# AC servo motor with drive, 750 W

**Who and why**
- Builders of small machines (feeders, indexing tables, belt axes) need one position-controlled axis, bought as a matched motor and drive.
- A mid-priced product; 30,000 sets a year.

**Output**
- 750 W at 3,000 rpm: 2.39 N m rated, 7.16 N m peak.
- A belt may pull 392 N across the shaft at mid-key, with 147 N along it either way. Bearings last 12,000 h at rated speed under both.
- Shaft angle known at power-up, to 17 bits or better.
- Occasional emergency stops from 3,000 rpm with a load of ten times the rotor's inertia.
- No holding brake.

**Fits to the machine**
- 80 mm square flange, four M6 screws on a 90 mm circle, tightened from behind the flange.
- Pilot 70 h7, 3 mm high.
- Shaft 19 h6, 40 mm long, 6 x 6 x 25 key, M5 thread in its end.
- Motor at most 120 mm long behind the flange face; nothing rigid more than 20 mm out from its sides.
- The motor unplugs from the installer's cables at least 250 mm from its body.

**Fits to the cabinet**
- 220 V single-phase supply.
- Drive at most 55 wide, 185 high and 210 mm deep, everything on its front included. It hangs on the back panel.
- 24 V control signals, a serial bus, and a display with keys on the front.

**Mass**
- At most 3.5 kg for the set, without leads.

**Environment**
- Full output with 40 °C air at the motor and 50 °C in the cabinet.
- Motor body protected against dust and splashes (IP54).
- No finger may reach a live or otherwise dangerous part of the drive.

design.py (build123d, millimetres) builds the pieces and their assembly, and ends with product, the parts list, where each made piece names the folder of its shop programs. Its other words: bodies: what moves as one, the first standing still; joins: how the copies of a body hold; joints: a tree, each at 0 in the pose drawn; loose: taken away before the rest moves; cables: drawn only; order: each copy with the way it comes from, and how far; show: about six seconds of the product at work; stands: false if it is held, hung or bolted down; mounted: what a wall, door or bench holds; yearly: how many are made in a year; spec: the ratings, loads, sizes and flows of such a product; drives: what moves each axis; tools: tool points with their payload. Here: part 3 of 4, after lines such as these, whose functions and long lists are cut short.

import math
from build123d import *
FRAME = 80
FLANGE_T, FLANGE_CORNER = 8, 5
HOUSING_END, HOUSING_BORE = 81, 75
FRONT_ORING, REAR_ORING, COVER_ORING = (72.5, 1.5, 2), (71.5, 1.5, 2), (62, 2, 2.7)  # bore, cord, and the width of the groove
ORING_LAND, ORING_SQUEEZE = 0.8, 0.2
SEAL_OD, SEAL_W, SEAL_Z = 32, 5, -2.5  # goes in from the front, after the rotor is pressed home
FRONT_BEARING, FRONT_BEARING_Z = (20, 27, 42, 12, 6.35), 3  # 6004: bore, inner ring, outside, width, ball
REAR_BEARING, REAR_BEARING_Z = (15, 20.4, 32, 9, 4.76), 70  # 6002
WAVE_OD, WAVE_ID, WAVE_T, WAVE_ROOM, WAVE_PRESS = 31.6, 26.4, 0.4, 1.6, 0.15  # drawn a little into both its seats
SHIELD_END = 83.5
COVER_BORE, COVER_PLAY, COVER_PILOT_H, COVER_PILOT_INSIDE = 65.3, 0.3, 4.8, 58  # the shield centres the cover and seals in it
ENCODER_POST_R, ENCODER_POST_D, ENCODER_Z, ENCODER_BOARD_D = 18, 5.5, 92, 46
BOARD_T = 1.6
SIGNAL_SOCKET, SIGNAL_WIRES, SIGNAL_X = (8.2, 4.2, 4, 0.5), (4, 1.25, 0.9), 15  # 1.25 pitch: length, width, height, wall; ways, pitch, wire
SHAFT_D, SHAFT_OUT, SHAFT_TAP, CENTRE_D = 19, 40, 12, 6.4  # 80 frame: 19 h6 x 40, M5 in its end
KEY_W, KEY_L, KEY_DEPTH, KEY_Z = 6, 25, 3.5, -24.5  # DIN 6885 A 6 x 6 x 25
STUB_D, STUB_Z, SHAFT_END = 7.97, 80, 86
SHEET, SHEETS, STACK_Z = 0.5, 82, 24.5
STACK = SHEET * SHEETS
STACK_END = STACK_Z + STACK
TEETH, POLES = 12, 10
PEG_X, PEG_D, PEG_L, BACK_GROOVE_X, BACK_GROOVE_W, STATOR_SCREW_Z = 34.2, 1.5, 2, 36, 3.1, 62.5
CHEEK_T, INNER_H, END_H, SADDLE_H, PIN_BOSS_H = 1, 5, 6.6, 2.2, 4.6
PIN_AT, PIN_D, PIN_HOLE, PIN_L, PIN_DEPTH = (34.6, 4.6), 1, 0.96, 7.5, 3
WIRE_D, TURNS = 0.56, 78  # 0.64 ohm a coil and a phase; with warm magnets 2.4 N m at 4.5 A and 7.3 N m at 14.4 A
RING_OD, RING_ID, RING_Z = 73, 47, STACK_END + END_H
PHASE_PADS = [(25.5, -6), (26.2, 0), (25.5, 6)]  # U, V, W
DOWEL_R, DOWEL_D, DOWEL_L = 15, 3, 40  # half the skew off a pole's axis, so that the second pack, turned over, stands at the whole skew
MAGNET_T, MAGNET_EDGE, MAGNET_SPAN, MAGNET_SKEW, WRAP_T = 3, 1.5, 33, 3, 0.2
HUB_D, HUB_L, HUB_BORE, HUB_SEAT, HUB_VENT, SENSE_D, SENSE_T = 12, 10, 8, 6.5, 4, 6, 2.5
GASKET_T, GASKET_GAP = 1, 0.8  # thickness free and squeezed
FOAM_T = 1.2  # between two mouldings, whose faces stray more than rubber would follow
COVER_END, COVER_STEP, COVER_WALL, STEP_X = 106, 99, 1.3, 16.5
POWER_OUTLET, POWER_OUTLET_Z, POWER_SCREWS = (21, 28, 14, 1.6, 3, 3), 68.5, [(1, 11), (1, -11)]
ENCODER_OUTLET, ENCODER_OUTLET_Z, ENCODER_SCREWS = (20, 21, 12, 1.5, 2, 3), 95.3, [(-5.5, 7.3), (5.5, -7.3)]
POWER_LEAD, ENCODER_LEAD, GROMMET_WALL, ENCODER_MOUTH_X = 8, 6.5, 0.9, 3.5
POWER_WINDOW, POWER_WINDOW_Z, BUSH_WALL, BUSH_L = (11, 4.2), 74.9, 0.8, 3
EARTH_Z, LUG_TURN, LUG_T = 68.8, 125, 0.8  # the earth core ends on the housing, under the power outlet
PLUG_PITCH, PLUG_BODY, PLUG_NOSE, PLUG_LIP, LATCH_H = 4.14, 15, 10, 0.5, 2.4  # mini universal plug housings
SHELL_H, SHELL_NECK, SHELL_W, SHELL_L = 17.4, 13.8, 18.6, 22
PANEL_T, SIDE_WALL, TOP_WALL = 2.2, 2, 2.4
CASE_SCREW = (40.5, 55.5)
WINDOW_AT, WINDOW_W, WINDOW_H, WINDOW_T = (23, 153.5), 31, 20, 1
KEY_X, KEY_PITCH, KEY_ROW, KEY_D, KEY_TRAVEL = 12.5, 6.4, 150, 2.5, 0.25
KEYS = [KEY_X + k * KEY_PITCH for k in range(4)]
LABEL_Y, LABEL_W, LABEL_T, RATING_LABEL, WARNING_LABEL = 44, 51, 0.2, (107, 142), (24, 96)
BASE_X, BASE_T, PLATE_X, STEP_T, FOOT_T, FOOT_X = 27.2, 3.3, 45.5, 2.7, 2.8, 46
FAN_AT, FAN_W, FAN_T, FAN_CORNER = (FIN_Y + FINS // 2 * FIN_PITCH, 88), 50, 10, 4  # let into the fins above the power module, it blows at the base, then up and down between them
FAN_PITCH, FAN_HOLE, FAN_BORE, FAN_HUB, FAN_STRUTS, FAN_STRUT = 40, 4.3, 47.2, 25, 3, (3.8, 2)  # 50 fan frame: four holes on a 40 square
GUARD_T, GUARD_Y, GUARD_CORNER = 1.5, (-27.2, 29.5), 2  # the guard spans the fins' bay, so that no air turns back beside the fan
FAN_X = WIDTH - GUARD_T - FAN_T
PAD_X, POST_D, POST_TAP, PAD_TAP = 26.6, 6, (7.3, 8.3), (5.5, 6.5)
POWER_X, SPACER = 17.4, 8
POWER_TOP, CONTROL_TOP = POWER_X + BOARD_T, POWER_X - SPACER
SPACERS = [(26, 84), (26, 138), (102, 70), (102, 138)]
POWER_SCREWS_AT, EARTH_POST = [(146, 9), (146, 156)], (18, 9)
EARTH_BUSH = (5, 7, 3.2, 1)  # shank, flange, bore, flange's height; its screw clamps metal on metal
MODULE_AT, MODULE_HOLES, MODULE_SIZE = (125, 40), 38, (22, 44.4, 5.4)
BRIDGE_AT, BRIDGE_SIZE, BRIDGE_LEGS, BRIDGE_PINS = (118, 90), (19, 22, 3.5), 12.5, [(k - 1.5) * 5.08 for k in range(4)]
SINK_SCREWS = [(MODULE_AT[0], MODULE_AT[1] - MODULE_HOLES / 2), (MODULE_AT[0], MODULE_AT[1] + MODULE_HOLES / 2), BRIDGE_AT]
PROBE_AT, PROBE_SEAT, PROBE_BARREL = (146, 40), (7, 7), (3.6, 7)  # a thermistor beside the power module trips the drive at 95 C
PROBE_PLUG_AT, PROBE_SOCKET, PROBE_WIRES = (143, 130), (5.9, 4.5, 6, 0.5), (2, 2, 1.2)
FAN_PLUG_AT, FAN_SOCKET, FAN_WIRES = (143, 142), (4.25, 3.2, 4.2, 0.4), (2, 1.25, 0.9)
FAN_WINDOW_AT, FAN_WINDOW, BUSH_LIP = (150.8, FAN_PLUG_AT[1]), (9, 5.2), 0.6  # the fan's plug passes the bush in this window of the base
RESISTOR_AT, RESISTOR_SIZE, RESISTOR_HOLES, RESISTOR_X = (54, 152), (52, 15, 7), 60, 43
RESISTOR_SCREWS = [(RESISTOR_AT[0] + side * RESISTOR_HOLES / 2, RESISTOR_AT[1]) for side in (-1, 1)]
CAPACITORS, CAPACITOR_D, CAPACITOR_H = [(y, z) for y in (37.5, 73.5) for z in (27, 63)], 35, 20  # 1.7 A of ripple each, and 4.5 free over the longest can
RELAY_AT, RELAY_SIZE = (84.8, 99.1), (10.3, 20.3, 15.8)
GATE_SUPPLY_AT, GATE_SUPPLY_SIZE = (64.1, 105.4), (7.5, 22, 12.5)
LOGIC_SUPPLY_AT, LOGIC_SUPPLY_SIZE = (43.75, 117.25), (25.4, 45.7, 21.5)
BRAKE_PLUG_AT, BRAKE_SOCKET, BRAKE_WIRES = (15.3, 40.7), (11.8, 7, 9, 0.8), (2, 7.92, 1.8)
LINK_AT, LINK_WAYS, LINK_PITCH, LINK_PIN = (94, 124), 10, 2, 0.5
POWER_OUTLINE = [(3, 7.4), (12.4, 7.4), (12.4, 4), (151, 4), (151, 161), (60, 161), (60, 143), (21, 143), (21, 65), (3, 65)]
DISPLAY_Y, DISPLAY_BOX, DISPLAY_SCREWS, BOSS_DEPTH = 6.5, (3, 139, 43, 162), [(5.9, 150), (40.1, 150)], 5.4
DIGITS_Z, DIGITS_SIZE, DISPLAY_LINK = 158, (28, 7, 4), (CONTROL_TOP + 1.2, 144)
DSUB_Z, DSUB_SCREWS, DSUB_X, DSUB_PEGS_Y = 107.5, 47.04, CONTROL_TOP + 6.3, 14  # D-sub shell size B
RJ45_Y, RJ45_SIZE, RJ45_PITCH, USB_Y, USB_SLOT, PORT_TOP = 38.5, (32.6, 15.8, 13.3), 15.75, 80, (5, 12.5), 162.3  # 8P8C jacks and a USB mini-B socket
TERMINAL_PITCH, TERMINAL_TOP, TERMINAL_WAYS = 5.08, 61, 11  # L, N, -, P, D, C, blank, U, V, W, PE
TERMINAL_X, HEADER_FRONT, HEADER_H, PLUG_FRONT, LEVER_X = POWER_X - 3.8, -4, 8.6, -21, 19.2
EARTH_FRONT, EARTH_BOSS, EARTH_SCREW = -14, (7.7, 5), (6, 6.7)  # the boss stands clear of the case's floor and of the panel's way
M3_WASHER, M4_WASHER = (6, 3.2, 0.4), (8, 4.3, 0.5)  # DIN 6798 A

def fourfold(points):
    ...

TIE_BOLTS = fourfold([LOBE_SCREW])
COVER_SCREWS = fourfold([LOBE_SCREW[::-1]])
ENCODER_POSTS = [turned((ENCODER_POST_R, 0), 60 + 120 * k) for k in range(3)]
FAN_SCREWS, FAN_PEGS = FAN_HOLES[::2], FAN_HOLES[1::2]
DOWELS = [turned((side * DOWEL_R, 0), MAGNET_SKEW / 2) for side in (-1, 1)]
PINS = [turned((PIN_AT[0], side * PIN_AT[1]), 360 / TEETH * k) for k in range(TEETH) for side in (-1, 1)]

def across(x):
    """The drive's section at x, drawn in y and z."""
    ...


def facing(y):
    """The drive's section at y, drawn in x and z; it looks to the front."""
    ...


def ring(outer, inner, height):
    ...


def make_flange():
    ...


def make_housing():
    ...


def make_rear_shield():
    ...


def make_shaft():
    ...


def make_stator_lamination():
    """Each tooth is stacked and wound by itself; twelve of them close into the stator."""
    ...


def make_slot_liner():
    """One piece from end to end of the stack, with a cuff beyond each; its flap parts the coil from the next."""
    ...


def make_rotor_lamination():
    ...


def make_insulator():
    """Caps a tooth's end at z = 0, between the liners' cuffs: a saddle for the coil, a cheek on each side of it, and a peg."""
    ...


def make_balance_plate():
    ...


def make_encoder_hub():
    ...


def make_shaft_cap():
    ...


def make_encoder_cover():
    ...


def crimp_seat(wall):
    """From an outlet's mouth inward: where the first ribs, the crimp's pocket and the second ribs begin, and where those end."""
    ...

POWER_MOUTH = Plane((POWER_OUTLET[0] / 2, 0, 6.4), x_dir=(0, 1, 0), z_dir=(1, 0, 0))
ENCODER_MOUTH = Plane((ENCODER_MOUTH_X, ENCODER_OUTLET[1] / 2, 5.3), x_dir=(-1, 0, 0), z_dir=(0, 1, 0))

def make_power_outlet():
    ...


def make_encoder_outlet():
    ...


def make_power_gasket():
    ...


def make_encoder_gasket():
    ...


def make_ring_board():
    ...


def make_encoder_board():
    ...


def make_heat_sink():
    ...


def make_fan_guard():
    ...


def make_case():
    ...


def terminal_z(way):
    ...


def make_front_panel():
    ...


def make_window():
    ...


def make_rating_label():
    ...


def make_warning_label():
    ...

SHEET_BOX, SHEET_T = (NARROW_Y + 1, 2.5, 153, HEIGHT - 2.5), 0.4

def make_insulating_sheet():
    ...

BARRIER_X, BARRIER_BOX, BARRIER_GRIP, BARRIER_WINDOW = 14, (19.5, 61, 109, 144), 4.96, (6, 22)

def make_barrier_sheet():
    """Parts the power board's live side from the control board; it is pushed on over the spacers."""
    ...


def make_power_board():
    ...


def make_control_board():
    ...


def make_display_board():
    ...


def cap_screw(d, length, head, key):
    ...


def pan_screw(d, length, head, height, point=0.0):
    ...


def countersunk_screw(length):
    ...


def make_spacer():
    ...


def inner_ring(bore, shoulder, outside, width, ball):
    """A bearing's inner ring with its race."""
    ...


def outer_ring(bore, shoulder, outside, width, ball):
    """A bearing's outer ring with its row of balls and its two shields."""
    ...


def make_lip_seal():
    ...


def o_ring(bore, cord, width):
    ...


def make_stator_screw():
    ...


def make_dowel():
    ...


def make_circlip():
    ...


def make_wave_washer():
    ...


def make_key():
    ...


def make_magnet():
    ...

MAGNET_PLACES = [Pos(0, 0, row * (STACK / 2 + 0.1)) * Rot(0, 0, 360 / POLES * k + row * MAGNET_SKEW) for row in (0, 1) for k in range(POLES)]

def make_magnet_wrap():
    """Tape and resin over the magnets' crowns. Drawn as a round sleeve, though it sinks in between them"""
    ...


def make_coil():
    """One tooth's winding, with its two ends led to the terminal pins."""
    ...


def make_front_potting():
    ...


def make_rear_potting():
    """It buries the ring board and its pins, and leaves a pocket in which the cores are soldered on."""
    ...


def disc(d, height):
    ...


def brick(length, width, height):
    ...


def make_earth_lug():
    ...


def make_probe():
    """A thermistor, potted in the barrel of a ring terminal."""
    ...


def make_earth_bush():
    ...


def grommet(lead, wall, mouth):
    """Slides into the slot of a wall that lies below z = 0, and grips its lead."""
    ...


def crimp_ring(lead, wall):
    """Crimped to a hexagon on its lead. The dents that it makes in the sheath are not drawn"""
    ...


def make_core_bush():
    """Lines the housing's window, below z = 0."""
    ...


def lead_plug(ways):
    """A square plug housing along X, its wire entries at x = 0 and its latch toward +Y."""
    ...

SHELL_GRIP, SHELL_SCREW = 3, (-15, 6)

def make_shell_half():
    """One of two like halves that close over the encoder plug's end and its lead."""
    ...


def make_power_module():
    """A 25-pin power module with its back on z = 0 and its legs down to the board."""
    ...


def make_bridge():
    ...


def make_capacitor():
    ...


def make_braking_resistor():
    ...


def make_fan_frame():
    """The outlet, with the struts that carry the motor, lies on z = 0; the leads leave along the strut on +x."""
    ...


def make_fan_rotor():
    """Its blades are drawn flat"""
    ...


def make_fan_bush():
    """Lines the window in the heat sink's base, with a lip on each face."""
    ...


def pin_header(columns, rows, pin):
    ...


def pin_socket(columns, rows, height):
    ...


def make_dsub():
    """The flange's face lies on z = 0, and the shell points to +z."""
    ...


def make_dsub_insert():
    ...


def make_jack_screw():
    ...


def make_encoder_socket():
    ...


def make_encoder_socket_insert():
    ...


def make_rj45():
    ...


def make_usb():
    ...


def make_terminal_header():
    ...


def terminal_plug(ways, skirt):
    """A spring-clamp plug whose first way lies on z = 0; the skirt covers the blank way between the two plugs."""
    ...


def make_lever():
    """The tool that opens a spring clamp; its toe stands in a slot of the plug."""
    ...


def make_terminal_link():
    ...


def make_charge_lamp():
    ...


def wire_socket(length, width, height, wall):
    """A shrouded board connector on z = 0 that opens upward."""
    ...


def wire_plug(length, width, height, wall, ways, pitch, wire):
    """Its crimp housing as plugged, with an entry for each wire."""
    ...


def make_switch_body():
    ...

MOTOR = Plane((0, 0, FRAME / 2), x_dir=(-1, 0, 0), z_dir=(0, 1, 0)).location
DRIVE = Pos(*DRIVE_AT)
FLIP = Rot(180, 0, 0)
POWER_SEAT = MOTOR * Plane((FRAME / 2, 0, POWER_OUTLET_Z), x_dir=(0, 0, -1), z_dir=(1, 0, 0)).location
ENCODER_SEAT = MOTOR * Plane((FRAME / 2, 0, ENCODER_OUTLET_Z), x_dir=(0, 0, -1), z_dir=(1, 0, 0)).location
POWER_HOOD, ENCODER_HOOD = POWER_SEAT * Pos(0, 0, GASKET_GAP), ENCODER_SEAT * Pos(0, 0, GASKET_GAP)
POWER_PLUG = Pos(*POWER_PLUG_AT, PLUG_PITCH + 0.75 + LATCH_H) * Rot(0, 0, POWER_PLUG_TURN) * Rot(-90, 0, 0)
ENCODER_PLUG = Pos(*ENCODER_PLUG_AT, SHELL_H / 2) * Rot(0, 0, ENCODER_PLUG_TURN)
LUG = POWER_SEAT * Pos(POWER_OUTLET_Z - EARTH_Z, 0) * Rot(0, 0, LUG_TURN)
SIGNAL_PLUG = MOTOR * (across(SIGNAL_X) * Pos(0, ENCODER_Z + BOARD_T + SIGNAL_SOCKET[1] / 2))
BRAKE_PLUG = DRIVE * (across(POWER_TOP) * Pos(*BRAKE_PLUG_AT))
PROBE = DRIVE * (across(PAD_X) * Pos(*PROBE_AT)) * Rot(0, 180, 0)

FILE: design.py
PROBE_PLUG = DRIVE * (across(POWER_X) * Pos(*PROBE_PLUG_AT)) * FLIP * Rot(0, 0, 90)
FAN = DRIVE * (across(FAN_X) * Pos(*FAN_AT))
FAN_PLUG = DRIVE * (across(POWER_X) * Pos(*FAN_PLUG_AT)) * FLIP * Rot(0, 0, 90)
DSUB = DRIVE * (facing(PANEL_T + 0.1) * Pos(DSUB_X, DSUB_Z))


def on_shaft(z, turn=0):
    return MOTOR * Pos(0, 0, z) * Rot(0, 0, turn)


def rightward(x, at=(0, 0)):
    return DRIVE * (across(x) * Pos(*at))


def leftward(x, at=(0, 0)):
    return rightward(x, at) * FLIP


def forward(y, at=(0, 0)):
    return DRIVE * (facing(y) * Pos(*at))


if __name__ == "__main__":
    stator_lamination, rotor_lamination, insulator, coil, magnet = make_stator_lamination(), make_rotor_lamination(), make_insulator(), make_coil(), make_magnet()
    terminal_pin, plate, liner, dowel, shell_half, lever = disc(PIN_D, PIN_L), make_balance_plate(), make_slot_liner(), make_dowel(), make_shell_half(), make_lever()
    capacitor, spacer, jack_screw, switch_body, switch_button = make_capacitor(), make_spacer(), make_jack_screw(), make_switch_body(), disc(KEY_D, 5.5)
    tie_bolt, cover_screw, m3_washer = cap_screw(4, 80, 7, 3), cap_screw(3, 25, 5.5, 2.5), ring(*M3_WASHER)
    m3x4, m3x6, m3x8, m3x10, m25x6 = *(pan_screw(3, length, 5.6, 2.4) for length in (4, 6, 8, 10)), pan_screw(2.5, 6, 5, 2.1)
    tapping, long_tapping = pan_screw(2.2, 6.5, 4.2, 1.8, 1.7), pan_screw(2.2, 9.5, 4.2, 1.8, 1.7)
    fan_screw = countersunk_screw(16)
    teeth = [360 / TEETH * k for k in range(TEETH)]
    assembly = Compound(children=[
        MOTOR * make_flange(),  # Flange-1
        MOTOR * make_housing(),  # Housing-1
        MOTOR * make_rear_shield(),  # Rear shield-1
        MOTOR * make_encoder_cover(),  # Encoder cover-1
        on_shaft(FLANGE_T + ORING_LAND + FRONT_ORING[2] / 2) * o_ring(*FRONT_ORING),  # O-ring-1
        on_shaft(HOUSING_END - ORING_LAND - REAR_ORING[2] / 2) * o_ring(*REAR_ORING),  # Shield O-ring-1
        on_shaft(SHIELD_END + ORING_LAND + COVER_ORING[2] / 2) * o_ring(*COVER_ORING),  # Cover O-ring-1
        on_shaft(SEAL_Z) * make_lip_seal(),  # Lip seal-1
        on_shaft(FRONT_BEARING_Z) * inner_ring(*FRONT_BEARING),  # Front bearing inner ring-1
        on_shaft(FRONT_BEARING_Z) * outer_ring(*FRONT_BEARING),  # Front bearing outer ring-1
        on_shaft(FRONT_BEARING_Z + FRONT_BEARING[3]) * make_circlip(),  # Circlip-1
        on_shaft(REAR_BEARING_Z) * inner_ring(*REAR_BEARING),  # Rear bearing inner ring-1
        on_shaft(REAR_BEARING_Z) * outer_ring(*REAR_BEARING),  # Rear bearing outer ring-1
        on_shaft(REAR_BEARING_Z + REAR_BEARING[3] - WAVE_PRESS) * make_wave_washer(),  # Wave washer-1
        *[MOTOR * Pos(x, y, SHIELD_END) * tie_bolt for x, y in TIE_BOLTS],  # Tie bolt
        *[MOTOR * Pos(x, y, COVER_STEP) * cover_screw for x, y in COVER_SCREWS],  # Cover screw
        *[on_shaft(STACK_Z + k * SHEET, a) * stator_lamination for a in teeth for k in range(SHEETS)],  # Stator lamination
        *[on_shaft(STACK_Z + STACK / 2, a) * side * liner for a in teeth for side in (Rot(0, 0, 0), FLIP)],  # Slot liner
        *[on_shaft(STACK_END, a) * insulator for a in teeth],  # Insulator
        *[on_shaft(STACK_Z, a) * FLIP * insulator for a in teeth],  # Insulator
        *[on_shaft(STACK_Z + STACK / 2, a) * coil for a in teeth],  # Coil
        *[MOTOR * Pos(x, y, STACK_END + PIN_BOSS_H - PIN_DEPTH) * terminal_pin for x, y in PINS],  # Terminal pin
        on_shaft(RING_Z) * make_ring_board(),  # Ring board-1
        on_shaft(STACK_Z) * FLIP * make_front_potting(),  # Front potting-1
        on_shaft(STACK_END) * make_rear_potting(),  # Rear potting-1
        POWER_SEAT * Pos(POWER_OUTLET_Z - STATOR_SCREW_Z, 0) * make_stator_screw(),  # Stator screw-1
        LUG * make_earth_lug(),  # Earth lug-1
        LUG * Pos(0, 0, LUG_T) * m3_washer,  # Lock washer M3-1
        LUG * Pos(0, 0, LUG_T + M3_WASHER[2]) * m3x4,  # Screw M3x4-1
        MOTOR * make_shaft(),  # Shaft-1
        MOTOR * (Plane.XZ.offset(SHAFT_D / 2 - KEY_DEPTH) * Pos(0, KEY_Z) * Rot(0, 0, 90)) * make_key(),  # Key-1
        MOTOR * make_shaft_cap(),  # Shaft cap-1
        *[place * plate for place in (on_shaft(STACK_Z) * FLIP, on_shaft(STACK_END))],  # Balance plate
        *[on_shaft(STACK_Z + k * SHEET) * rotor_lamination for k in range(SHEETS // 2)],  # Rotor lamination
        *[on_shaft(STACK_Z + (k + 1) * SHEET, MAGNET_SKEW) * FLIP * rotor_lamination for k in range(SHEETS // 2, SHEETS)],  # Rotor lamination
        *[MOTOR * Pos(x, y, STACK_Z + (STACK - DOWEL_L) / 2) * dowel for x, y in DOWELS],  # Dowel
        *[on_shaft(STACK_Z) * place * magnet for place in MAGNET_PLACES],  # Magnet
        on_shaft(STACK_Z) * make_magnet_wrap(),  # Magnet wrap-1
        on_shaft(STUB_Z) * make_encoder_hub(),  # Encoder hub-1
        on_shaft(STUB_Z + HUB_L - SENSE_T) * disc(SENSE_D, SENSE_T),  # Encoder magnet-1
        on_shaft(ENCODER_Z) * make_encoder_board(),  # Encoder board-1
        SIGNAL_PLUG * wire_socket(*SIGNAL_SOCKET),  # Signal socket-1
        SIGNAL_PLUG * wire_plug(*SIGNAL_SOCKET, *SIGNAL_WIRES),  # Signal plug-1
        *[MOTOR * Pos(x, y, ENCODER_Z + BOARD_T) * m25x6 for x, y in ENCODER_POSTS],  # Screw M2.5x6
        POWER_SEAT * Pos(POWER_OUTLET_Z - POWER_WINDOW_Z, 0) * make_core_bush(),  # Core bush-1
        POWER_SEAT * Pos(0, 0, -0.1) * make_power_gasket(),  # Power gasket-1
        POWER_HOOD * make_power_outlet(),  # Power outlet-1
        POWER_HOOD * POWER_MOUTH.location * grommet(POWER_LEAD, POWER_OUTLET[3], POWER_MOUTH),  # Power grommet-1
        POWER_HOOD * POWER_MOUTH.location * crimp_ring(POWER_LEAD, POWER_OUTLET[3]),  # Power crimp ring-1
        *[POWER_HOOD * Pos(x, y, POWER_OUTLET[4]) * m3x8 for x, y in POWER_SCREWS],  # Screw M3x8
        ENCODER_SEAT * Pos(0, 0, (GASKET_GAP - FOAM_T) / 2) * make_encoder_gasket(),  # Encoder gasket-1
        ENCODER_HOOD * make_encoder_outlet(),  # Encoder outlet-1
        ENCODER_HOOD * ENCODER_MOUTH.location * Pos(0, 0, -0.15) * grommet(ENCODER_LEAD, ENCODER_OUTLET[3], ENCODER_MOUTH),  # Encoder grommet-1
        ENCODER_HOOD * ENCODER_MOUTH.location * crimp_ring(ENCODER_LEAD, ENCODER_OUTLET[3]),  # Encoder crimp ring-1
        *[ENCODER_HOOD * Pos(x, y, ENCODER_OUTLET[4]) * long_tapping for x, y in ENCODER_SCREWS],  # Long tapping screw
        POWER_PLUG * lead_plug(2),  # Power plug-1
        ENCODER_PLUG * lead_plug(3),  # Encoder plug-1
        *[ENCODER_PLUG * Rot(a, 0, 0) * shell_half for a in (0, 180)],  # Shell half

        *[ENCODER_PLUG * Rot(a, 0, 0) * Pos(SHELL_SCREW[0], SHELL_NECK / 2 - 2.5, SHELL_SCREW[1]) * Rot(-90, 0, 0) * long_tapping for a in (0, 180)],  # Long tapping screw
        DRIVE * make_heat_sink(),  # Heat sink-1
        DRIVE * make_case(),  # Case-1
        DRIVE * make_front_panel(),  # Front panel-1
        forward(WINDOW_T, WINDOW_AT) * make_window(),  # Window-1
        leftward(0, (LABEL_Y, sum(RATING_LABEL) / 2)) * make_rating_label(),  # Rating label-1
        leftward(0, (LABEL_Y, sum(WARNING_LABEL) / 2)) * make_warning_label(),  # Warning label-1
        DRIVE * Pos(*CASE_SCREW, 0.04) * FLIP * countersunk_screw(8),  # Case screw-1
        rightward(BASE_X - SHEET_T) * make_insulating_sheet(),  # Insulating sheet-1
        leftward(RESISTOR_X, RESISTOR_AT) * make_braking_resistor(),  # Braking resistor-1
        *[leftward(RESISTOR_X - 1.5, at) * m3x6 for at in RESISTOR_SCREWS],  # Screw M3x6
        PROBE * make_probe(),  # Thermistor-1
        PROBE * Pos(0, 0, LUG_T) * m3x4,  # Screw M3x4-2
        FAN * make_fan_frame(),  # Fan frame-1
        FAN * make_fan_rotor(),  # Fan rotor-1
        FAN * Pos(0, 0, FAN_T) * make_fan_guard(),  # Fan guard-1
        *[FAN * Pos(*at, FAN_T + GUARD_T) * fan_screw for at in FAN_SCREWS],  # Fan screw
        rightward(BASE_X, FAN_WINDOW_AT) * make_fan_bush(),  # Fan bush-1
        rightward(POWER_X) * make_power_board(),  # Power board-1
        rightward(PAD_X, MODULE_AT) * make_power_module(),  # Power module-1
        rightward(PAD_X, BRIDGE_AT) * make_bridge(),  # Rectifier bridge-1
        *[rightward(POWER_TOP, at) * capacitor for at in CAPACITORS],  # Bus capacitor
        rightward(POWER_TOP, RELAY_AT) * brick(*RELAY_SIZE),  # Relay-1
        rightward(POWER_TOP, GATE_SUPPLY_AT) * brick(*GATE_SUPPLY_SIZE),  # Gate supply-1
        rightward(POWER_TOP, LOGIC_SUPPLY_AT) * brick(*LOGIC_SUPPLY_SIZE),  # Logic supply-1
        BRAKE_PLUG * wire_socket(*BRAKE_SOCKET),  # Resistor socket-1
        BRAKE_PLUG * wire_plug(*BRAKE_SOCKET, *BRAKE_WIRES),  # Resistor plug-1
        PROBE_PLUG * wire_socket(*PROBE_SOCKET),  # Thermistor socket-1
        PROBE_PLUG * wire_plug(*PROBE_SOCKET, *PROBE_WIRES),  # Thermistor plug-1
        FAN_PLUG * wire_socket(*FAN_SOCKET),  # Fan socket-1
        FAN_PLUG * wire_plug(*FAN_SOCKET, *FAN_WIRES),  # Fan plug-1
        DRIVE * make_terminal_header(),  # Terminal header-1
        DRIVE * make_charge_lamp(),  # Charge lamp-1
        leftward(POWER_X, LINK_AT) * pin_header(2, LINK_WAYS, 4),  # Board header-1
        *[leftward(PAD_X - MODULE_SIZE[2], at) * m3x10 for at in SINK_SCREWS[:2]],  # Screw M3x10
        leftward(PAD_X - BRIDGE_SIZE[2], BRIDGE_AT) * m3x8,  # Screw M3x8
        *[leftward(POWER_X, at) * m3x8 for at in POWER_SCREWS_AT],  # Screw M3x8
        leftward(POWER_X, EARTH_POST) * make_earth_bush(),  # Earth bush-1
        leftward(POWER_X - EARTH_BUSH[3], EARTH_POST) * m3_washer,  # Lock washer M3-2
        leftward(POWER_X - EARTH_BUSH[3] - M3_WASHER[2], EARTH_POST) * m3x8,  # Screw M3x8
        forward(EARTH_FRONT, EARTH_SCREW) * ring(*M4_WASHER),  # Lock washer M4-1
        forward(EARTH_FRONT - M4_WASHER[2], EARTH_SCREW) * pan_screw(4, 6, 8, 3.1),  # Earth screw-1
        *[leftward(POWER_X, at) * spacer for at in SPACERS],  # Spacer
        rightward(BARRIER_X) * make_barrier_sheet(),  # Barrier sheet-1
        rightward(CONTROL_TOP - BOARD_T) * make_control_board(),  # Control board-1
        *[leftward(CONTROL_TOP - BOARD_T, at) * m3x6 for at in SPACERS],  # Screw M3x6
        rightward(CONTROL_TOP, LINK_AT) * pin_socket(2, LINK_WAYS, SPACER - 2),  # Board socket-1
        DSUB * make_dsub(),  # Control socket-1
        DSUB * make_dsub_insert(),  # Control socket insert-1
        *[DSUB * Pos(0, side * DSUB_SCREWS / 2) * jack_screw for side in (-1, 1)],  # Jack screw
        DRIVE * make_encoder_socket(),  # Encoder socket-1
        DRIVE * make_encoder_socket_insert(),  # Encoder socket insert-1
        DRIVE * Pos(CONTROL_TOP, RJ45_Y, PORT_TOP) * make_rj45(),  # Bus jack-1
        DRIVE * Pos(CONTROL_TOP, USB_Y, PORT_TOP) * make_usb(),  # USB socket-1
        forward(DISPLAY_Y + BOARD_T + 8.5, DISPLAY_LINK) * pin_socket(1, 4, 6.5),  # Display socket-1
        forward(DISPLAY_Y + BOARD_T) * make_display_board(),  # Display board-1
        forward(DISPLAY_Y + BOARD_T, DISPLAY_LINK) * FLIP * pin_header(1, 4, 4),  # Display header-1
        forward(DISPLAY_Y, (WINDOW_AT[0], DIGITS_Z)) * brick(*DIGITS_SIZE),  # Digits-1
        *[forward(DISPLAY_Y, (x, KEY_ROW)) * switch_body for x in KEYS],  # Switch body
        *[forward(DISPLAY_Y - 2, (x, KEY_ROW)) * switch_button for x in KEYS],  # Switch button
        *[forward(DISPLAY_Y + BOARD_T, at) * FLIP * tapping for at in DISPLAY_SCREWS],  # Tapping screw
        DRIVE * Pos(0, 0, terminal_z(0)) * terminal_plug(6, TERMINAL_PITCH - 0.2),  # Mains plug-1
        DRIVE * Pos(0, 0, terminal_z(7)) * terminal_plug(4, 0),  # Motor plug-1
        DRIVE * Pos(TERMINAL_X, PLUG_FRONT, terminal_z(3)) * make_terminal_link(),  # Terminal link-1
        *[DRIVE * Pos(LEVER_X, PLUG_FRONT, terminal_z(way)) * lever for way in (1, 5)],  # Lever
    ])


# ---- The product

def made(folder, material, finish, **more):
    return {"folder": folder, "material": material, "finish": finish, **more}


def bought(name, material, finish, grams, **more):
    return {"bought": name, "material": material, "finish": finish, "grams": grams, **more}


def copies(name, first, last):
    return [f"{name}-{k}" for k in range(first, last + 1)]


def thread(male, d, pitch, start, end):
    return {"male": male, "d": d, "pitch": pitch, "from": start, "to": end}


def put(names, way=None, travel=0):
    names = [names] if isinstance(names, str) else names
    return {"put": names, "from": list(way), "travel": travel} if way else {"put": names}


def spot(place, *point):
    return tuple((place * Pos(*point)).position)


def heading(place, *way):
    return tuple(Vector(spot(place, *way)) - place.position)


def lead(d, finish, points, start=None, end=None):
    """A cable through points; it runs along the line between each point's neighbours, unless an end's direction is given."""
    ways = [Vector(points[min(k + 1, len(points) - 1)]) - Vector(points[max(k - 1, 0)]) for k in range(len(points))]
    ways[0], ways[-1] = Vector(start) if start else ways[0], Vector(end) if end else ways[-1]
    return {"d": d, "finish": finish, "through": [["frame", list(p), list(w.normalized())] for p, w in zip(points, ways)]}


FRONT, REAR, LEFT, RIGHT, UP, DOWN = (0, -1, 0), (0, 1, 0), (-1, 0, 0), (1, 0, 0), (0, 0, 1), (0, 0, -1)
BEIGE, BLACK, WHITE = "#b9b194 plastic", "#232527 plastic", "#f0f0e8 plastic"
DSUB_NAME, SOCKET_NAME = "D-sub socket, 44-way high density, right angle", "encoder socket, 6-way IEEE 1394 type, upright, latching"
SWITCH_NAME = "tactile switch 4.5 x 4.5 x 7.5, surface mount, 1.6 N"
FAN_NAME = "axial fan 50 x 50 x 10, 24 V 2 W, 6500 rpm, 22 m3/h, 43 Pa, on ball bearings, with leads"

PIECES = {
    "Flange": made("flange", "aluminium A380", "aluminium"),
    "Housing": made("housing", "aluminium 6063-T6", "silver anodised aluminium"),
    "Rear shield": made("rear_shield", "aluminium A380", "aluminium"),
    "Encoder cover": made("encoder_cover", "PA6-GF30", BLACK),
    "Stator lamination": made("stator_lamination", "electrical steel M400-50A", "steel"),
    "Rotor lamination": made("rotor_lamination", "electrical steel M400-50A", "steel"),
    "Slot liner": made("slot_liner", "PET", "#e8dfc0 plastic", flexible=True),  # class F: the film is faced with aramid paper
    "Insulator": made("insulator", "PBT-GF30 V0", WHITE),
    "Ring board": made("ring_board", "FR4", "green plastic"),
    "Shaft": made("shaft", "steel C45", "bright steel"),
    "Shaft cap": made("shaft_cap", "LDPE", "#d3d8d8 plastic", flexible=True),
    "Balance plate": made("balance_plate", "aluminium 6061-T6", "aluminium"),
    "Encoder hub": made("encoder_hub", "brass C360", "brass"),
    "Encoder board": made("encoder_board", "FR4", "green plastic"),
    "Power outlet": made("power_outlet", "PA6-GF30", BLACK),
    "Encoder outlet": made("encoder_outlet", "PA6-GF30", BLACK),
    "Power gasket": made("power_gasket", "rubber NBR", "black rubber"),
    "Encoder gasket": made("encoder_gasket", "foam", "black rubber"),  # closed-cell
    "Heat sink": made("heat_sink", "aluminium A380", "aluminium"),
    "Fan guard": made("fan_guard", "aluminium 5052-H32", "aluminium"),
    "Case": made("case", "PC-ABS V0", BEIGE),
    "Front panel": made("front_panel", "PC-ABS V0", BEIGE),
    "Window": made("window", "PC", "#15171a plastic"),  # smoked: lit digits show through it
    "Rating label": made("rating_label", "PET", "#e6eae6 plastic"),
    "Warning label": made("warning_label", "PET", "#e6eae6 plastic"),
    "Insulating sheet": made("insulating_sheet", "PC", BLACK),
    "Barrier sheet": made("barrier_sheet", "PC", BLACK),
    "Power board": made("power_board", "FR4", "green plastic"),
    "Control board": made("control_board", "FR4", "green plastic"),
    "Display board": made("display_board", "FR4", "green plastic"),
    "Front bearing inner ring": {"bought": "BEARING 6004"},
    "Front bearing outer ring": {"bought": "BEARING 6004"},
    "Rear bearing inner ring": {"bought": "BEARING 6002"},
    "Rear bearing outer ring": {"bought": "BEARING 6002"},
    **{name: {"bought": f"ORING {bore}x{cord}"} for name, (bore, cord, _) in (("O-ring", FRONT_ORING), ("Shield O-ring", REAR_ORING), ("Cover O-ring", COVER_ORING))},
    "Dowel": bought(f"slotted spring pin ISO 8752, {DOWEL_D} x {DOWEL_L}", "spring steel", "blackened spring steel", 1.4),
    "Stator screw": {"bought": "ISO4026 M3x4"},
    "Screw M3x4": {"bought": "ISO7045 M3x4"},
    "Tie bolt": {"bought": "ISO4762 M4x80"},
    "Cover screw": {"bought": "ISO4762 M3x25"},
    "Screw M2.5x6": {"bought": "ISO7045 M2.5x6"},
    "Screw M3x6": {"bought": "ISO7045 M3x6"},
    "Screw M3x8": {"bought": "ISO7045 M3x8"},
    "Screw M3x10": {"bought": "ISO7045 M3x10"},
    "Earth screw": {"bought": "ISO7045 M4x6", "finish": "#2f6b3a paint"},
    "Case screw": {"bought": "ISO10642 M3x8"},
    "Fan screw": {"bought": "ISO10642 M3x16"},
    "Tapping screw": {"bought": "TAPPING 2.2x6.5"},
    "Long tapping screw": {"bought": "TAPPING 2.2x9.5"},
    "Lip seal": bought("rotary shaft seal 20 x 32 x 5, type A, fkm", "rubber", "#7a7f7d rubber", 5),
    "Circlip": bought("bore circlip DIN 472 42 x 1.75, groove 44.5 x 1.85", "spring steel", "blackened spring steel", 5.4, flexible=True),
    "Wave washer": bought("wave spring washer for a 32 bearing seat, 31.6 x 26.4 x 0.4, free height 2.6, 50 N at 1.6", "spring steel", "bright steel", 0.74, flexible=True),
    "Key": bought("parallel key DIN6885 A 6 x 6 x 25, steel C45", "steel C45", "bright steel", 6.7),
    "Magnet": bought("arc magnet NdFeB N42SH, R19.3 x 3 x 20.4, nickel-plated", "steel", "nickel", 4.5),
    "Magnet wrap": bought("glass banding tape 0.2, resin-impregnated", "glass", "#d8c98f plastic", 7),
    "Encoder magnet": bought("disc magnet NdFeB N35SH 6 x 2.5, magnetised across", "steel", "nickel", 0.5),
    "Coil": bought(f"enamelled copper wire {WIRE_D}, class F, {TURNS} turns", "copper", "copper", 20),  # wound here from bought wire, and drawn as one block
    **{name: bought("heat-conducting epoxy potting resin, class F", "bakelite", "#2b2d2f plastic", grams) for name, grams in (("Front potting", 8), ("Rear potting", 14))},
    "Terminal pin": bought("knurled terminal pin 1 x 7.5, tinned brass", "brass", "tin", 0.05),  # the knurl, 1.15 across, is not drawn
    "Earth lug": bought("bare crimp ring terminal M3, 0.75 mm2", "copper", "tin", 0.38),
    "Core bush": bought("oval edge grommet for an 11 x 4.2 slot", "rubber", "black rubber", 0.08),
    "Power grommet": bought("slide-in cable grommet, U-shaped, for 8 mm", "rubber", "black rubber", 0.3),
    "Encoder grommet": bought("slide-in cable grommet, U-shaped, for 6.5 mm", "rubber", "black rubber", 0.2),
    "Power crimp ring": bought("strain relief crimp ring for an 8 mm cable, crimped to a hexagon", "brass", "brass", 0.9),
    "Encoder crimp ring": bought("strain relief crimp ring for a 6.5 mm cable, crimped to a hexagon", "brass", "brass", 0.8),
    "Lock washer M3": bought("serrated lock washer DIN 6798 A 3.2, captive on its screw", "spring steel", "zinc steel", 0.05),  # teeth not drawn
    "Lock washer M4": bought("serrated lock washer DIN 6798 A 4.3, captive on its screw", "spring steel", "zinc steel", 0.12),
    "Power plug": bought("mini universal plug, 4-way, 4.14 pitch, 600 V 9 A, with crimp contacts", "PA6", WHITE, 3),
    "Encoder plug": bought("mini universal plug, 9-way, 4.14 pitch, with crimp contacts", "PA6", WHITE, 5),
    "Shell half": bought("strain relief shell half for a 9-way mini universal plug", "PA6", "#30353a plastic", 2),
    "Braking resistor": bought("aluminium-clad braking resistor 50 ohm 40 W, with a built-in thermal fuse for 400 V DC, and leads", "aluminium", "aluminium", 20),
    "Power module": bought("intelligent power module STGIPS20K60, 600 V 18 A, 40 A peak", "bakelite", BLACK, 13),
    "Rectifier bridge": bought("rectifier bridge GBU8K, 800 V 8 A", "bakelite", BLACK, 4),
    "Bus capacitor": bought("electrolytic capacitor 270 uF 400 V 105 C, 35 x 20, snap-in, for 2.4 A of ripple at 65 C", "aluminium", "#1d2f6b plastic", 27),
    "Relay": bought("relay G5Q-1A, 5 V coil, 250 V 10 A", "PBT-GF30 V0", BLACK, 6.5),
    "Gate supply": bought("isolated converter TRI1-2413, 24 V to 15 V, 1 W, reinforced", "PBT-GF30 V0", BLACK, 4),
    "Logic supply": bought("flyback supply module IRM-10-24, 24 V 10 W", "PBT-GF30 V0", BLACK, 33),
    "Terminal header": bought("terminal header, 11 places, 5.08 pitch, right angle, 320 V 16 A", "PA6", BLACK, 5),
    "Mains plug": bought("spring-clamp terminal plug, 6-way, 5.08 pitch, 320 V 16 A", "PA6", "#26282c plastic", 11),
    "Motor plug": bought("spring-clamp terminal plug, 4-way, 5.08 pitch, 320 V 16 A", "PA6", "#26282c plastic", 7),
    "Terminal link": bought("insulated terminal link, 2-way, 5.08 pitch", "PA6", "#c9cccb plastic", 0.6),
    "Lever": bought("operating lever for spring-clamp terminals", "PA6", WHITE, 0.3),
    "Charge lamp": bought("glow lamp 3 mm, red lens, in a right-angle holder", "PA6", "#3a1512 plastic", 0.4),
    "Signal socket": bought("wire-to-board socket, 4-way, 1.25 pitch, keyed, side entry", "PA6", WHITE, 0.12),
    "Signal plug": bought("wire-to-board crimp plug, 4-way, 1.25 pitch, keyed", "PA6", WHITE, 0.14),
    "Resistor socket": bought("wire-to-board socket, 2-way, 7.92 pitch, keyed, 10 A", "PA6", WHITE, 0.6),
    "Resistor plug": bought("wire-to-board crimp plug, 2-way, 7.92 pitch, keyed, 10 A", "PA6", WHITE, 0.7),
    "Thermistor": bought("ring-lug thermistor NTC 10k, M3, with double-insulated leads", "brass", "tin", 0.7),
    "Thermistor socket": bought("wire-to-board socket, 2-way, 2 mm pitch, keyed", "PA6", WHITE, 0.1),
    "Thermistor plug": bought("wire-to-board crimp plug, 2-way, 2 mm pitch, keyed", "PA6", WHITE, 0.12),
    "Fan frame": bought(FAN_NAME, "PBT-GF30 V0", BLACK, 13.9),
    "Fan rotor": bought(FAN_NAME, "PBT-GF30 V0", BLACK, 9.6),
    "Fan bush": bought("oval grommet for a 9 x 5.2 slot, 3.3 mm panel, silicone", "silicone", "black rubber", 0.12),
    "Fan socket": bought("wire-to-board socket, 2-way, 1.25 pitch, keyed, 1 A", "PA6", WHITE, 0.05),
    "Fan plug": bought("wire-to-board crimp plug, 2-way, 1.25 pitch, keyed, 1 A", "PA6", WHITE, 0.06),
    "Earth bush": bought("solder-in flanged bush for M3, 5 x 1.6, tinned brass", "brass", "tin", 0.4),
    "Board header": bought("pin header 2 x 10, 2 mm pitch", "PA6", BLACK, 0.6),
    "Board socket": bought("pin socket 2 x 10, 2 mm pitch", "PA6", BLACK, 0.9),
    "Display header": bought("pin header 1 x 4, 2 mm pitch, surface mount", "PA6", BLACK, 0.1),
    "Display socket": bought("pin socket 1 x 4, 2 mm pitch, right angle", "PA6", BLACK, 0.2),
    "Spacer": bought("hexagon standoff M3 x 8, male and female", "brass", "brass", 1.4, threads=[thread(True, 3, 0.5, [0, 0, 0], [0, 0, -6]), thread(False, 3, 0.5, [0, 0, SPACER], [0, 0, SPACER - 6])]),
    "Control socket": bought(DSUB_NAME, "steel", "nickel", 12, threads=[thread(False, 2.84, 0.635, [0, side * DSUB_SCREWS / 2, 0], [0, side * DSUB_SCREWS / 2, -5.8]) for side in (-1, 1)]),
    "Control socket insert": bought(DSUB_NAME, "PBT-GF30 V0", BLACK, 3),
    "Jack screw": bought("D-sub jack screw 4-40 UNC", "brass", "nickel", 0.9, threads=[thread(True, 2.84, 0.635, [0, 0, 0], [0, 0, -5])]),
    "Encoder socket": bought(SOCKET_NAME, "steel", "nickel", 3),
    "Encoder socket insert": bought(SOCKET_NAME, "PBT-GF30 V0", BLACK, 0.6),
    "Bus jack": bought("double RJ45 jack 8P8C, right angle", "PBT-GF30 V0", "nickel", 7, inside=BLACK),
    "USB socket": bought("USB mini-B socket, right angle", "steel", "#3b3d40 plastic", 0.8),
    "Digits": bought("LED display, five digits of 5 mm, red", "PC", BLACK, 1.2),
    "Switch body": bought(SWITCH_NAME, "PA6", BLACK, 0.12),
    "Switch button": bought(SWITCH_NAME, "pom", "#3c3f44 plastic", 0.03),
}

TOOTH_PACKS = [copies("Stator lamination", k * SHEETS + 1, (k + 1) * SHEETS) for k in range(TEETH)]
ROTOR_STACK = copies("Rotor lamination", 1, SHEETS)
ROTOR_PACKS = [ROTOR_STACK[:SHEETS // 2], ROTOR_STACK[SHEETS // 2:]]
MAGNETS, COILS, TERMINAL_PINS = copies("Magnet", 1, 2 * POLES), copies("Coil", 1, TEETH), copies("Terminal pin", 1, 2 * TEETH)
ON_POWER_TOP = ["Power module-1", "Rectifier bridge-1", *copies("Bus capacitor", 1, len(CAPACITORS)), "Relay-1", "Gate supply-1", "Logic supply-1", "Resistor socket-1"]
ON_POWER_BACK = ["Terminal header-1", "Charge lamp-1", "Board header-1", "Thermistor socket-1", "Fan socket-1", "Earth bush-1"]
ON_CONTROL = ["Board socket-1", "Bus jack-1", "USB socket-1", "Display socket-1"]

# The motor's screws are set with a compound that locks and seals their threads; no join says so
JOINS = [
    *[[a, b, "glue"] for pack in TOOTH_PACKS + ROTOR_PACKS for a, b in zip(pack, pack[1:])],  # bonding varnish
    *[[name, "Housing-1", "glue"] for name in ["Front potting-1", "Rear potting-1"]],  # the twelve teeth are also shrunk in as one ring; no join says so
    *[[name, pack[end], "glue"] for pack in TOOTH_PACKS for name, end in (("Front potting-1", 0), ("Rear potting-1", -1))],
    *[[sheet, "Shaft-1", "press"] for sheet in ROTOR_STACK],
    *[[name, pack[0], "press"] for pack in ROTOR_PACKS[1:] for name in copies("Dowel", 1, 2)],
    *[[pin, f"Insulator-{k // 2 + 1}", "press"] for k, pin in enumerate(TERMINAL_PINS)],
    *[[pin, "Ring board-1", "solder"] for pin in TERMINAL_PINS],
    *[[pin, COILS[k // 2], "solder"] for k, pin in enumerate(TERMINAL_PINS)],
    *[[name, f"Balance plate-{k // POLES + 1}", "glue"] for k, name in enumerate(MAGNETS)],
    *[["Magnet wrap-1", name, "glue"] for name in MAGNETS],
    *[[name, "Shaft-1", "press"] for name in ["Balance plate-1", "Balance plate-2", "Front bearing inner ring-1", "Rear bearing inner ring-1", "Key-1"]],
    ["Encoder hub-1", "Shaft-1", "glue"],  # retaining compound
    ["Encoder magnet-1", "Encoder hub-1", "glue"],
    ["Lip seal-1", "Flange-1", "press"],
    ["Core bush-1", "Housing-1", "press"],
    ["Fan bush-1", "Heat sink-1", "press"],
    *[[name, "Power board-1", "solder"] for name in ON_POWER_TOP + ON_POWER_BACK],
    *[[name, "Control board-1", "solder"] for name in ON_CONTROL + ["Control socket-1", "Encoder socket-1"]],
    *[[name, "Display board-1", "solder"] for name in ["Digits-1", "Display header-1", *copies("Switch body", 1, 4)]],
    ["Signal socket-1", "Encoder board-1", "solder"],
    ["Insulating sheet-1", "Heat sink-1", "glue"],
    *[["Barrier sheet-1", name, "press"] for name in copies("Spacer", 1, 4)],
    ["Case-1", "Heat sink-1", "snap"],
    ["Front panel-1", "Case-1", "snap"],
    ["Front panel-1", "Heat sink-1", "snap"],
    ["Window-1", "Front panel-1", "glue"],
    ["Rating label-1", "Case-1", "glue"],
    ["Warning label-1", "Case-1", "glue"],
    ["Signal plug-1", "Signal socket-1", "press"],
    ["Resistor plug-1", "Resistor socket-1", "press"],
    ["Thermistor plug-1", "Thermistor socket-1", "press"],
    ["Fan plug-1", "Fan socket-1", "press"],
    ["Board header-1", "Board socket-1", "press"],
    ["Display header-1", "Display socket-1", "press"],
    ["Mains plug-1", "Terminal header-1", "press"],
    ["Motor plug-1", "Terminal header-1", "press"],
    *[[name, "Mains plug-1", "press"] for name in ["Terminal link-1", "Lever-1", "Lever-2"]],
]

SHELL_SIDE = heading(ENCODER_PLUG, 0, 1, 0)
SHELL_OTHER = heading(ENCODER_PLUG, 0, -1, 0)
ORDER = [
    *[{"group": name, "steps": [put(screw), put(washer, way, 12)]} for name, screw, washer, way in (
        ("lug screw", "Screw M3x4-1", "Lock washer M3-1", RIGHT), ("bush screw", "Screw M3x8-6", "Lock washer M3-2", RIGHT), ("earth screw", "Earth screw-1", "Lock washer M4-1", REAR))],
    *[{"group": f"tooth {k + 1}", "steps": [
        put(pack[0]), *[put(sheet, REAR, 5) for sheet in pack[1:]], put(copies("Slot liner", 2 * k + 1, 2 * k + 2), REAR, 50),
        put(f"Insulator-{k + 1}", REAR, 8), put(f"Insulator-{TEETH + k + 1}", FRONT, 8), put(TERMINAL_PINS[2 * k:2 * k + 2], REAR, 8),
        {"put": [COILS[k]], "in_place": "wound"}]} for k, pack in enumerate(TOOTH_PACKS)],  # the liners' flaps stand open while a tooth is wound
    {"group": "stator", "steps": [put("@tooth 1"), *[put(f"@tooth {k + 1}", REAR, 60) for k in range(1, TEETH)], put("Ring board-1", REAR, 8)]},
    {"group": "power hood", "steps": [put("Power outlet-1"), put(["Power grommet-1", "Power crimp ring-1"], RIGHT, 15)]},
    {"group": "encoder hood", "steps": [put("Encoder outlet-1"), put(["Encoder grommet-1", "Encoder crimp ring-1"], RIGHT, 15)]},
    {"group": "wound housing", "steps": [  # the power lead is wired and closed while both ends of the housing are open
        put("Housing-1"), put("@stator", FRONT, 70), put("Stator screw-1", LEFT, 8), put("Core bush-1", LEFT, 6), put("Power gasket-1", LEFT, 5), put("Earth lug-1", LEFT, 8), put("@lug screw", LEFT, 10),
        {"put": ["Front potting-1", "Rear potting-1"], "in_place": "poured"}, put("@power hood", LEFT, 15), put(copies("Screw M3x8", 1, 2), LEFT, 25)]},
    *[{"group": f"pack {k + 1}", "steps": [put(pack[0]), *[put(sheet, REAR, 5) for sheet in pack[1:]]]} for k, pack in enumerate(ROTOR_PACKS)],
    {"group": "rotor core", "steps": [put("@pack 1"), put(copies("Dowel", 1, 2), REAR, 25), put("@pack 2", REAR, 25)]},
    {"group": "rotor", "steps": [
        put("Shaft-1"), put("Balance plate-1", REAR, 70), put("@rotor core", REAR, 65), put("Balance plate-2", REAR, 25),
        *[put(name, heading(MOTOR * place, 1, 0, 0), 8) for name, place in zip(MAGNETS, MAGNET_PLACES)],
        {"put": ["Magnet wrap-1"], "in_place": "wound"}, put(["Rear bearing inner ring-1", "Rear bearing outer ring-1"], REAR, 20)]},
    {"group": "rear end", "steps": [put("Rear shield-1"), put("Shield O-ring-1", FRONT, 15), put("Cover O-ring-1", REAR, 15), put("Wave washer-1", FRONT, 15)]},
    {"group": "encoder plug", "steps": [
        put("Shell half-2"), put("Encoder plug-1", SHELL_SIDE, 15), put("Shell half-1", SHELL_SIDE, 15), put("Long tapping screw-3", SHELL_SIDE, 15), put("Long tapping screw-4", SHELL_OTHER, 15)]},
    {"group": "power stage", "steps": [put("Power board-1"), put(ON_POWER_TOP, RIGHT, 10), put(ON_POWER_BACK, LEFT, 10), put("Resistor plug-1", RIGHT, 12)]},
    {"group": "encoder", "steps": [put("Encoder board-1"), put("Signal socket-1", REAR, 5)]},
    {"group": "controller", "steps": [
        put("Control board-1"), put(ON_CONTROL, RIGHT, 10), put(["Control socket-1", "Control socket insert-1"], RIGHT, 10),
        put(["Encoder socket-1", "Encoder socket insert-1"], RIGHT, 10), put(copies("Jack screw", 1, 2), FRONT, 10)]},
    {"group": "display", "steps": [
        put("Display board-1"), put("Digits-1", FRONT, 8), put("Display header-1", REAR, 8), *[put([f"Switch body-{k}", f"Switch button-{k}"], FRONT, 8) for k in range(1, 5)]]},
    {"group": "chassis", "steps": [
        put("Heat sink-1"), put("Fan bush-1", RIGHT, 25), put("Insulating sheet-1", LEFT, 30), put("Braking resistor-1", LEFT, 45), put(copies("Screw M3x6", 1, 2), LEFT, 45), put("Thermistor-1", LEFT, 30), put("Screw M3x4-2", LEFT, 30),
        put("@power stage", LEFT, 50), put([*copies("Screw M3x10", 1, 2), *copies("Screw M3x8", 3, 5)], LEFT, 35), put(copies("Spacer", 1, 4), LEFT, 25),
        put("@bush screw", LEFT, 25), put("Thermistor plug-1", LEFT, 15), put("Barrier sheet-1", LEFT, 15), put("@controller", LEFT, 30), put(copies("Screw M3x6", 3, 6), LEFT, 15),
        put(["Fan frame-1", "Fan rotor-1"], RIGHT, 15), put("Fan guard-1", RIGHT, 5), put(copies("Fan screw", 1, 2), RIGHT, 20), put("Fan plug-1", LEFT, 15),
        put("Case-1", FRONT, 190), put("Case screw-1", DOWN, 12), put(["Rating label-1", "Warning label-1"], LEFT, 5)]},
    {"group": "front", "steps": [put("Front panel-1"), put("Window-1", FRONT, 5), put("@display", REAR, 20), put(copies("Tapping screw", 1, 2), REAR, 12)]},
    put("Flange-1"), put(["Front bearing inner ring-1", "Front bearing outer ring-1"], REAR, 20), put("Circlip-1", REAR, 10), put("O-ring-1", REAR, 15),
    put("@rotor", REAR, 65), put("Lip seal-1", FRONT, 45), put("@wound housing", REAR, 85), put("@rear end", REAR, 20), put(copies("Tie bolt", 1, 4), REAR, 95),
    put("Encoder hub-1", REAR, 15), put("Encoder magnet-1", REAR, 8), put("@encoder", REAR, 8), put(copies("Screw M2.5x6", 1, 3), REAR, 10),
    put("Encoder cover-1", REAR, 20), put(copies("Cover screw", 1, 4), REAR, 35), put("Encoder gasket-1", LEFT, 5),
    put("Signal plug-1", LEFT, 30), put("@encoder hood", LEFT, 20), put(copies("Long tapping screw", 1, 2), LEFT, 25),
    put("Key-1", DOWN, 8), put("Shaft cap-1", FRONT, 40), put("Power plug-1", UP, 20), put("@encoder plug", UP, 25),
    put("@chassis", RIGHT, 60), {"put": ["@front"], "path": [[0, -8.6, 0], [0, 0, 11.5], [0, -25, 0]]}, put("@earth screw", FRONT, 10),
    put("Mains plug-1", FRONT, 15), put("Motor plug-1", FRONT, 15), put(["Terminal link-1", "Lever-1", "Lever-2"], FRONT, 12),
]

# Rails: 220 V 50 Hz mains at L and N, 10 A ceramic fuse -> bridge -> 310 V link, 3 A -> power module -> U, V, W, 4.5 A and 14.4 A peak.
#   Logic supply: isolated 24 V 0.42 A from the link, 5 V 1 A and 3.3 V from that. Gate supply: 15 V 66 mA from the 24 V, on the link's minus.
# Earth: the supply's earth wire -> earth screw -> heat sink -> earth bush -> the motor plug's PE way -> the motor's fourth core -> housing -> stator screw.
#   The spacers earth the shells of the control, encoder and bus sockets, and with them the encoder lead's screen.
# Motor: power module -> motor plug -> the installer's extension -> power plug -> power lead -> ring board.
# Encoder: control board's RS-485 line and 5 V -> encoder socket -> the installer's extension -> encoder plug -> encoder lead -> encoder board.
# Braking resistor: link's plus -> terminal link -> its two leads -> chopper transistor. Thermistor: its two leads -> power board -> controller.
# Fan: 24 V 0.08 A from the logic supply -> fan socket -> its two leads. It runs whenever the drive has power; if it stalls, the thermistor trips the drive.
# Stop and limit switches: optocoupled inputs at the control socket. Without the enable input, or with the controller in reset, a gate holds the module's shutdown pin low.
#   The module shuts itself off at 27 A. Four Darlington couplers switch 24 V 50 mA for alarm, ready, in position and brake release.
POWER_RUN = [(-61, 43, 39), (-76, 39, 36), (-89, 30, 32), (-100, 19, 28), (-108, 6, 23), (-114, -15, 17), (-115, -36, 12), (-110, -67, 7), (-96, -93, 5),
             (-76, -112, 4.2), (-44, -120, 4.2), (-19, -114, 4.7), (-8, -108.5, 4.9), (3.5, -101.5, 5.2)]
ENCODER_RUN = [(-50, 89, 59), (-58, 83, 63), (-74, 69, 64), (-96, 56, 60), (-116, 42, 47), (-131, 24, 32), (-138, 5, 22), (-138.5, -22, 16), (-133, -52, 13), (-121, -84, 11), (-111, -106, 9.3)]
SLEEVE_END = spot(POWER_PLUG, -8, 0.7, 3)
CORE_WIRE, CORE_COLOURS = 1.8, ["red plastic", "white plastic", "black plastic", "#b9c02c plastic"]  # 0.75 mm2: U, V, W, earth
SIGNAL_COLOURS = ["red plastic", "black plastic", "blue plastic", "white plastic"]  # 5 V, 0 V and the data pair
power_mouth, encoder_mouth = POWER_HOOD * POWER_MOUTH.location, ENCODER_HOOD * ENCODER_MOUTH.location
POWER_END, ENCODER_END = crimp_seat(POWER_OUTLET[3])[-1], crimp_seat(ENCODER_OUTLET[3])[-1]  # where the sheaths end in the outlets


def in_motor(*points):
    return [spot(MOTOR, *p) for p in points]


def plug_core(colour, row, column):
    """A core of the power lead from the sleeve into its contact."""
    entry = (row * PLUG_PITCH / 2, column * PLUG_PITCH / 2)
    start = Vector(SLEEVE_END) + Vector(heading(POWER_PLUG, -1, 1.1 * row, 1.1 * column))
    return lead(CORE_WIRE + 0.3, colour, [tuple(start), spot(POWER_PLUG, 0, *entry), spot(POWER_PLUG, 5.5, *entry)], end=heading(POWER_PLUG, 1, 0, 0))


def winding_core(colour, y, pad):
    """A phase core from the power lead's end through the housing's window to its pad."""
    hood = FRAME / 2 + GASKET_GAP + POWER_MOUTH.origin.Z
    points = [spot(power_mouth, 0.8 * y, 0.5, 0.5 - POWER_END), *in_motor((hood, y, POWER_WINDOW_Z - 5.4), (FRAME / 2 + 1.5, y, POWER_WINDOW_Z), (PIN_AT[0] - 2.5, y, POWER_WINDOW_Z), (*pad, RING_Z + BOARD_T + 0.6))]
    cable = lead(CORE_WIRE, colour, points, REAR, heading(MOTOR, -1, pad[1] / 10, -0.3))
    for point, along in zip(cable["through"][1:4], (REAR, RIGHT, RIGHT)):
        point[2] = list(along)
    return cable


def earth_core():
    """The fourth core stays in the outlet, and loops round into its lug."""
    points = [spot(power_mouth, 1.5, 2.2, 0.5 - POWER_END), spot(POWER_HOOD, -2, 3, 9.5), spot(LUG, 8.5, 0, 8.5), spot(LUG, 11.3, 0, 4.5), spot(LUG, 9, 0, 1.5), spot(LUG, 5.5, 0, 1.5)]
    return lead(CORE_WIRE, CORE_COLOURS[3], points, REAR, heading(LUG, -1, 0, 0))

def signal_core(colour, k):
    """A core from the encoder lead's end through the cover's window to the board's plug, with a loop that lets the cover come off."""
    ways, pitch, wire = SIGNAL_WIRES
    entry = (k - (ways - 1) / 2) * pitch
    loop = [(x, y, z + 0.8 * entry) for x, y, z in ((27, 7, 99), (17, 15, 101.5), (6, 7, 101.5), (7, -9, 101.5), (19, -17, 99.5), (28, -9, 96.5))]
    points = [spot(encoder_mouth, 0.6 * entry, 0, 0.5 - ENCODER_END), spot(ENCODER_HOOD, 1.5 + 0.6 * entry, -0.5, 3.8),
              *in_motor((FRAME / 2, 0, ENCODER_OUTLET_Z + 0.8 * entry), (COVER_BORE / 2, 1, ENCODER_OUTLET_Z + 0.8 * entry), *loop),
              spot(SIGNAL_PLUG, entry, 0, SIGNAL_SOCKET[2] + 3), spot(SIGNAL_PLUG, entry, 0, SIGNAL_SOCKET[2] - 1)]
    return lead(wire, colour, points, DOWN, RIGHT)


def resistor_lead(side):
    (y, z), (plug_y, plug_z), entry = RESISTOR_AT, BRAKE_PLUG_AT, side * BRAKE_WIRES[1] / 2
    x, front, mouth = RESISTOR_X - 5, 14 + side * 1.2, POWER_TOP + BRAKE_SOCKET[2]
    points = [(x, y - RESISTOR_SIZE[0] / 2, z - side * 5), (x + side, front + 3, z - 6 - side * 2), (x + 1, front, z - 18), (x + 1, front, plug_z + 40), (x, plug_y + entry - 2, plug_z + 9),
              (mouth + 3, plug_y + entry, plug_z), (mouth - 1, plug_y + entry, plug_z)]
    return lead(BRAKE_WIRES[2], "white plastic", [spot(DRIVE, *p) for p in points], FRONT, LEFT)


def probe_lead(side):
    """Along the heat sink, round the power board's rear edge and into the plug on its back."""
    (y, z), (plug_y, plug_z), (d, length), (_, pitch, wire) = PROBE_AT, PROBE_PLUG_AT, PROBE_BARREL, PROBE_WIRES
    x, edge, entry, mouth = PAD_X - d / 2, POWER_OUTLINE[3][0] + 1.7, plug_z + side * pitch / 2, POWER_X - PROBE_SOCKET[2]
    points = [*[(x, y + side * 0.65, height) for height in (z + 4.5 + length, z + 25, plug_z - 22)], (x - 1, edge - 1.5, entry - 8), (POWER_TOP, edge, entry - 2), (POWER_X - 4, edge - 0.5, entry),
              (mouth - 5, plug_y + 5, entry), (mouth - 2.5, plug_y, entry), (mouth + 1, plug_y, entry)]
    return lead(wire, "black plastic", [spot(DRIVE, *p) for p in points], UP, RIGHT)


def fan_lead(side, colour):
    """Out of the fan's rear side, up behind the last fin, through the bush, round the power board's rear edge and into the plug on its back."""
    (y, z), (plug_y, plug_z), (_, pitch, wire) = FAN_AT, FAN_PLUG_AT, FAN_WIRES
    x, edge, apart, mouth = FAN_X + pitch / 2, POWER_OUTLINE[3][0] + 1.7, side * pitch / 2, POWER_X - FAN_SOCKET[2]
    window, entry, rising = FAN_WINDOW_AT[0] + 0.5, plug_z + apart, x - 2 + apart
    route = [((x, y + FAN_HUB / 2 - 1, z + apart), REAR), ((x, y + FAN_W / 2 - 0.3, z + apart), REAR), ((x, edge + 0.6 - apart, z + 4), UP), ((rising, window, z + FAN_W / 2), UP), ((rising, window, plug_z - 4), UP),
             ((BASE_X + BASE_T + 0.5, window, entry), LEFT), ((BASE_X - BUSH_WALL, window, entry), LEFT), ((POWER_TOP, edge, entry), LEFT), ((mouth - 2, edge, entry), LEFT),
             ((mouth - 6.5, (edge + plug_y) / 2, entry), FRONT), ((mouth - 2, plug_y, entry), RIGHT), ((mouth + 1, plug_y, entry), RIGHT)]
    return {"d": wire, "finish": colour, "through": [["frame", list(spot(DRIVE, *p)), list(way)] for p, way in route]}


CABLES = [
    lead(POWER_LEAD, "black rubber", [spot(power_mouth, 0, 0, -POWER_END), spot(power_mouth, 0, 0, 1.5), *POWER_RUN], FRONT),
    lead(POWER_LEAD + 1.2, "black rubber", POWER_RUN[-3:]),  # shrink sleeve
    lead(POWER_LEAD - 1.5, "black rubber", [*POWER_RUN[-2:], SLEEVE_END]),  # its end, shrunk on the cores
    *[plug_core(colour, *place) for colour, place in zip(CORE_COLOURS, [(1, 1), (1, -1), (-1, 1), (-1, -1)])],
    *[winding_core(colour, y, pad) for colour, y, pad in zip(CORE_COLOURS, (-2.1, 0, 2.1), PHASE_PADS)],
    earth_core(),
    lead(ENCODER_LEAD, "black rubber", [spot(encoder_mouth, 0, 0, -ENCODER_END), spot(encoder_mouth, 0, 0, 1), *ENCODER_RUN, spot(ENCODER_PLUG, -20, 0, 0), spot(ENCODER_PLUG, -9, 0, 0)], UP),
    lead(ENCODER_LEAD + 0.9, "black rubber", [ENCODER_RUN[-1], spot(ENCODER_PLUG, -20, 0, 0), spot(ENCODER_PLUG, -11, 0, 0)]),  # shrink sleeve under the shell
    *[lead(SIGNAL_WIRES[2], colour, [spot(ENCODER_PLUG, -9.5, 0.4 * y, 0.4 * z), spot(ENCODER_PLUG, 0, y, z), spot(ENCODER_PLUG, 5.5, y, z)], heading(ENCODER_PLUG, 1, 0, 0), heading(ENCODER_PLUG, 1, 0, 0))
      for colour, (y, z) in zip([*SIGNAL_COLOURS, "grey plastic"], [*fourfold([(PLUG_PITCH, 0)]), (0, 0)])],  # the fifth is the screen's drain wire
    *[signal_core(colour, k) for k, colour in enumerate(SIGNAL_COLOURS)],
    *[wire(side) for wire in (resistor_lead, probe_lead) for side in (-1, 1)],
    fan_lead(1, "red plastic"), fan_lead(-1, "black plastic"),
]
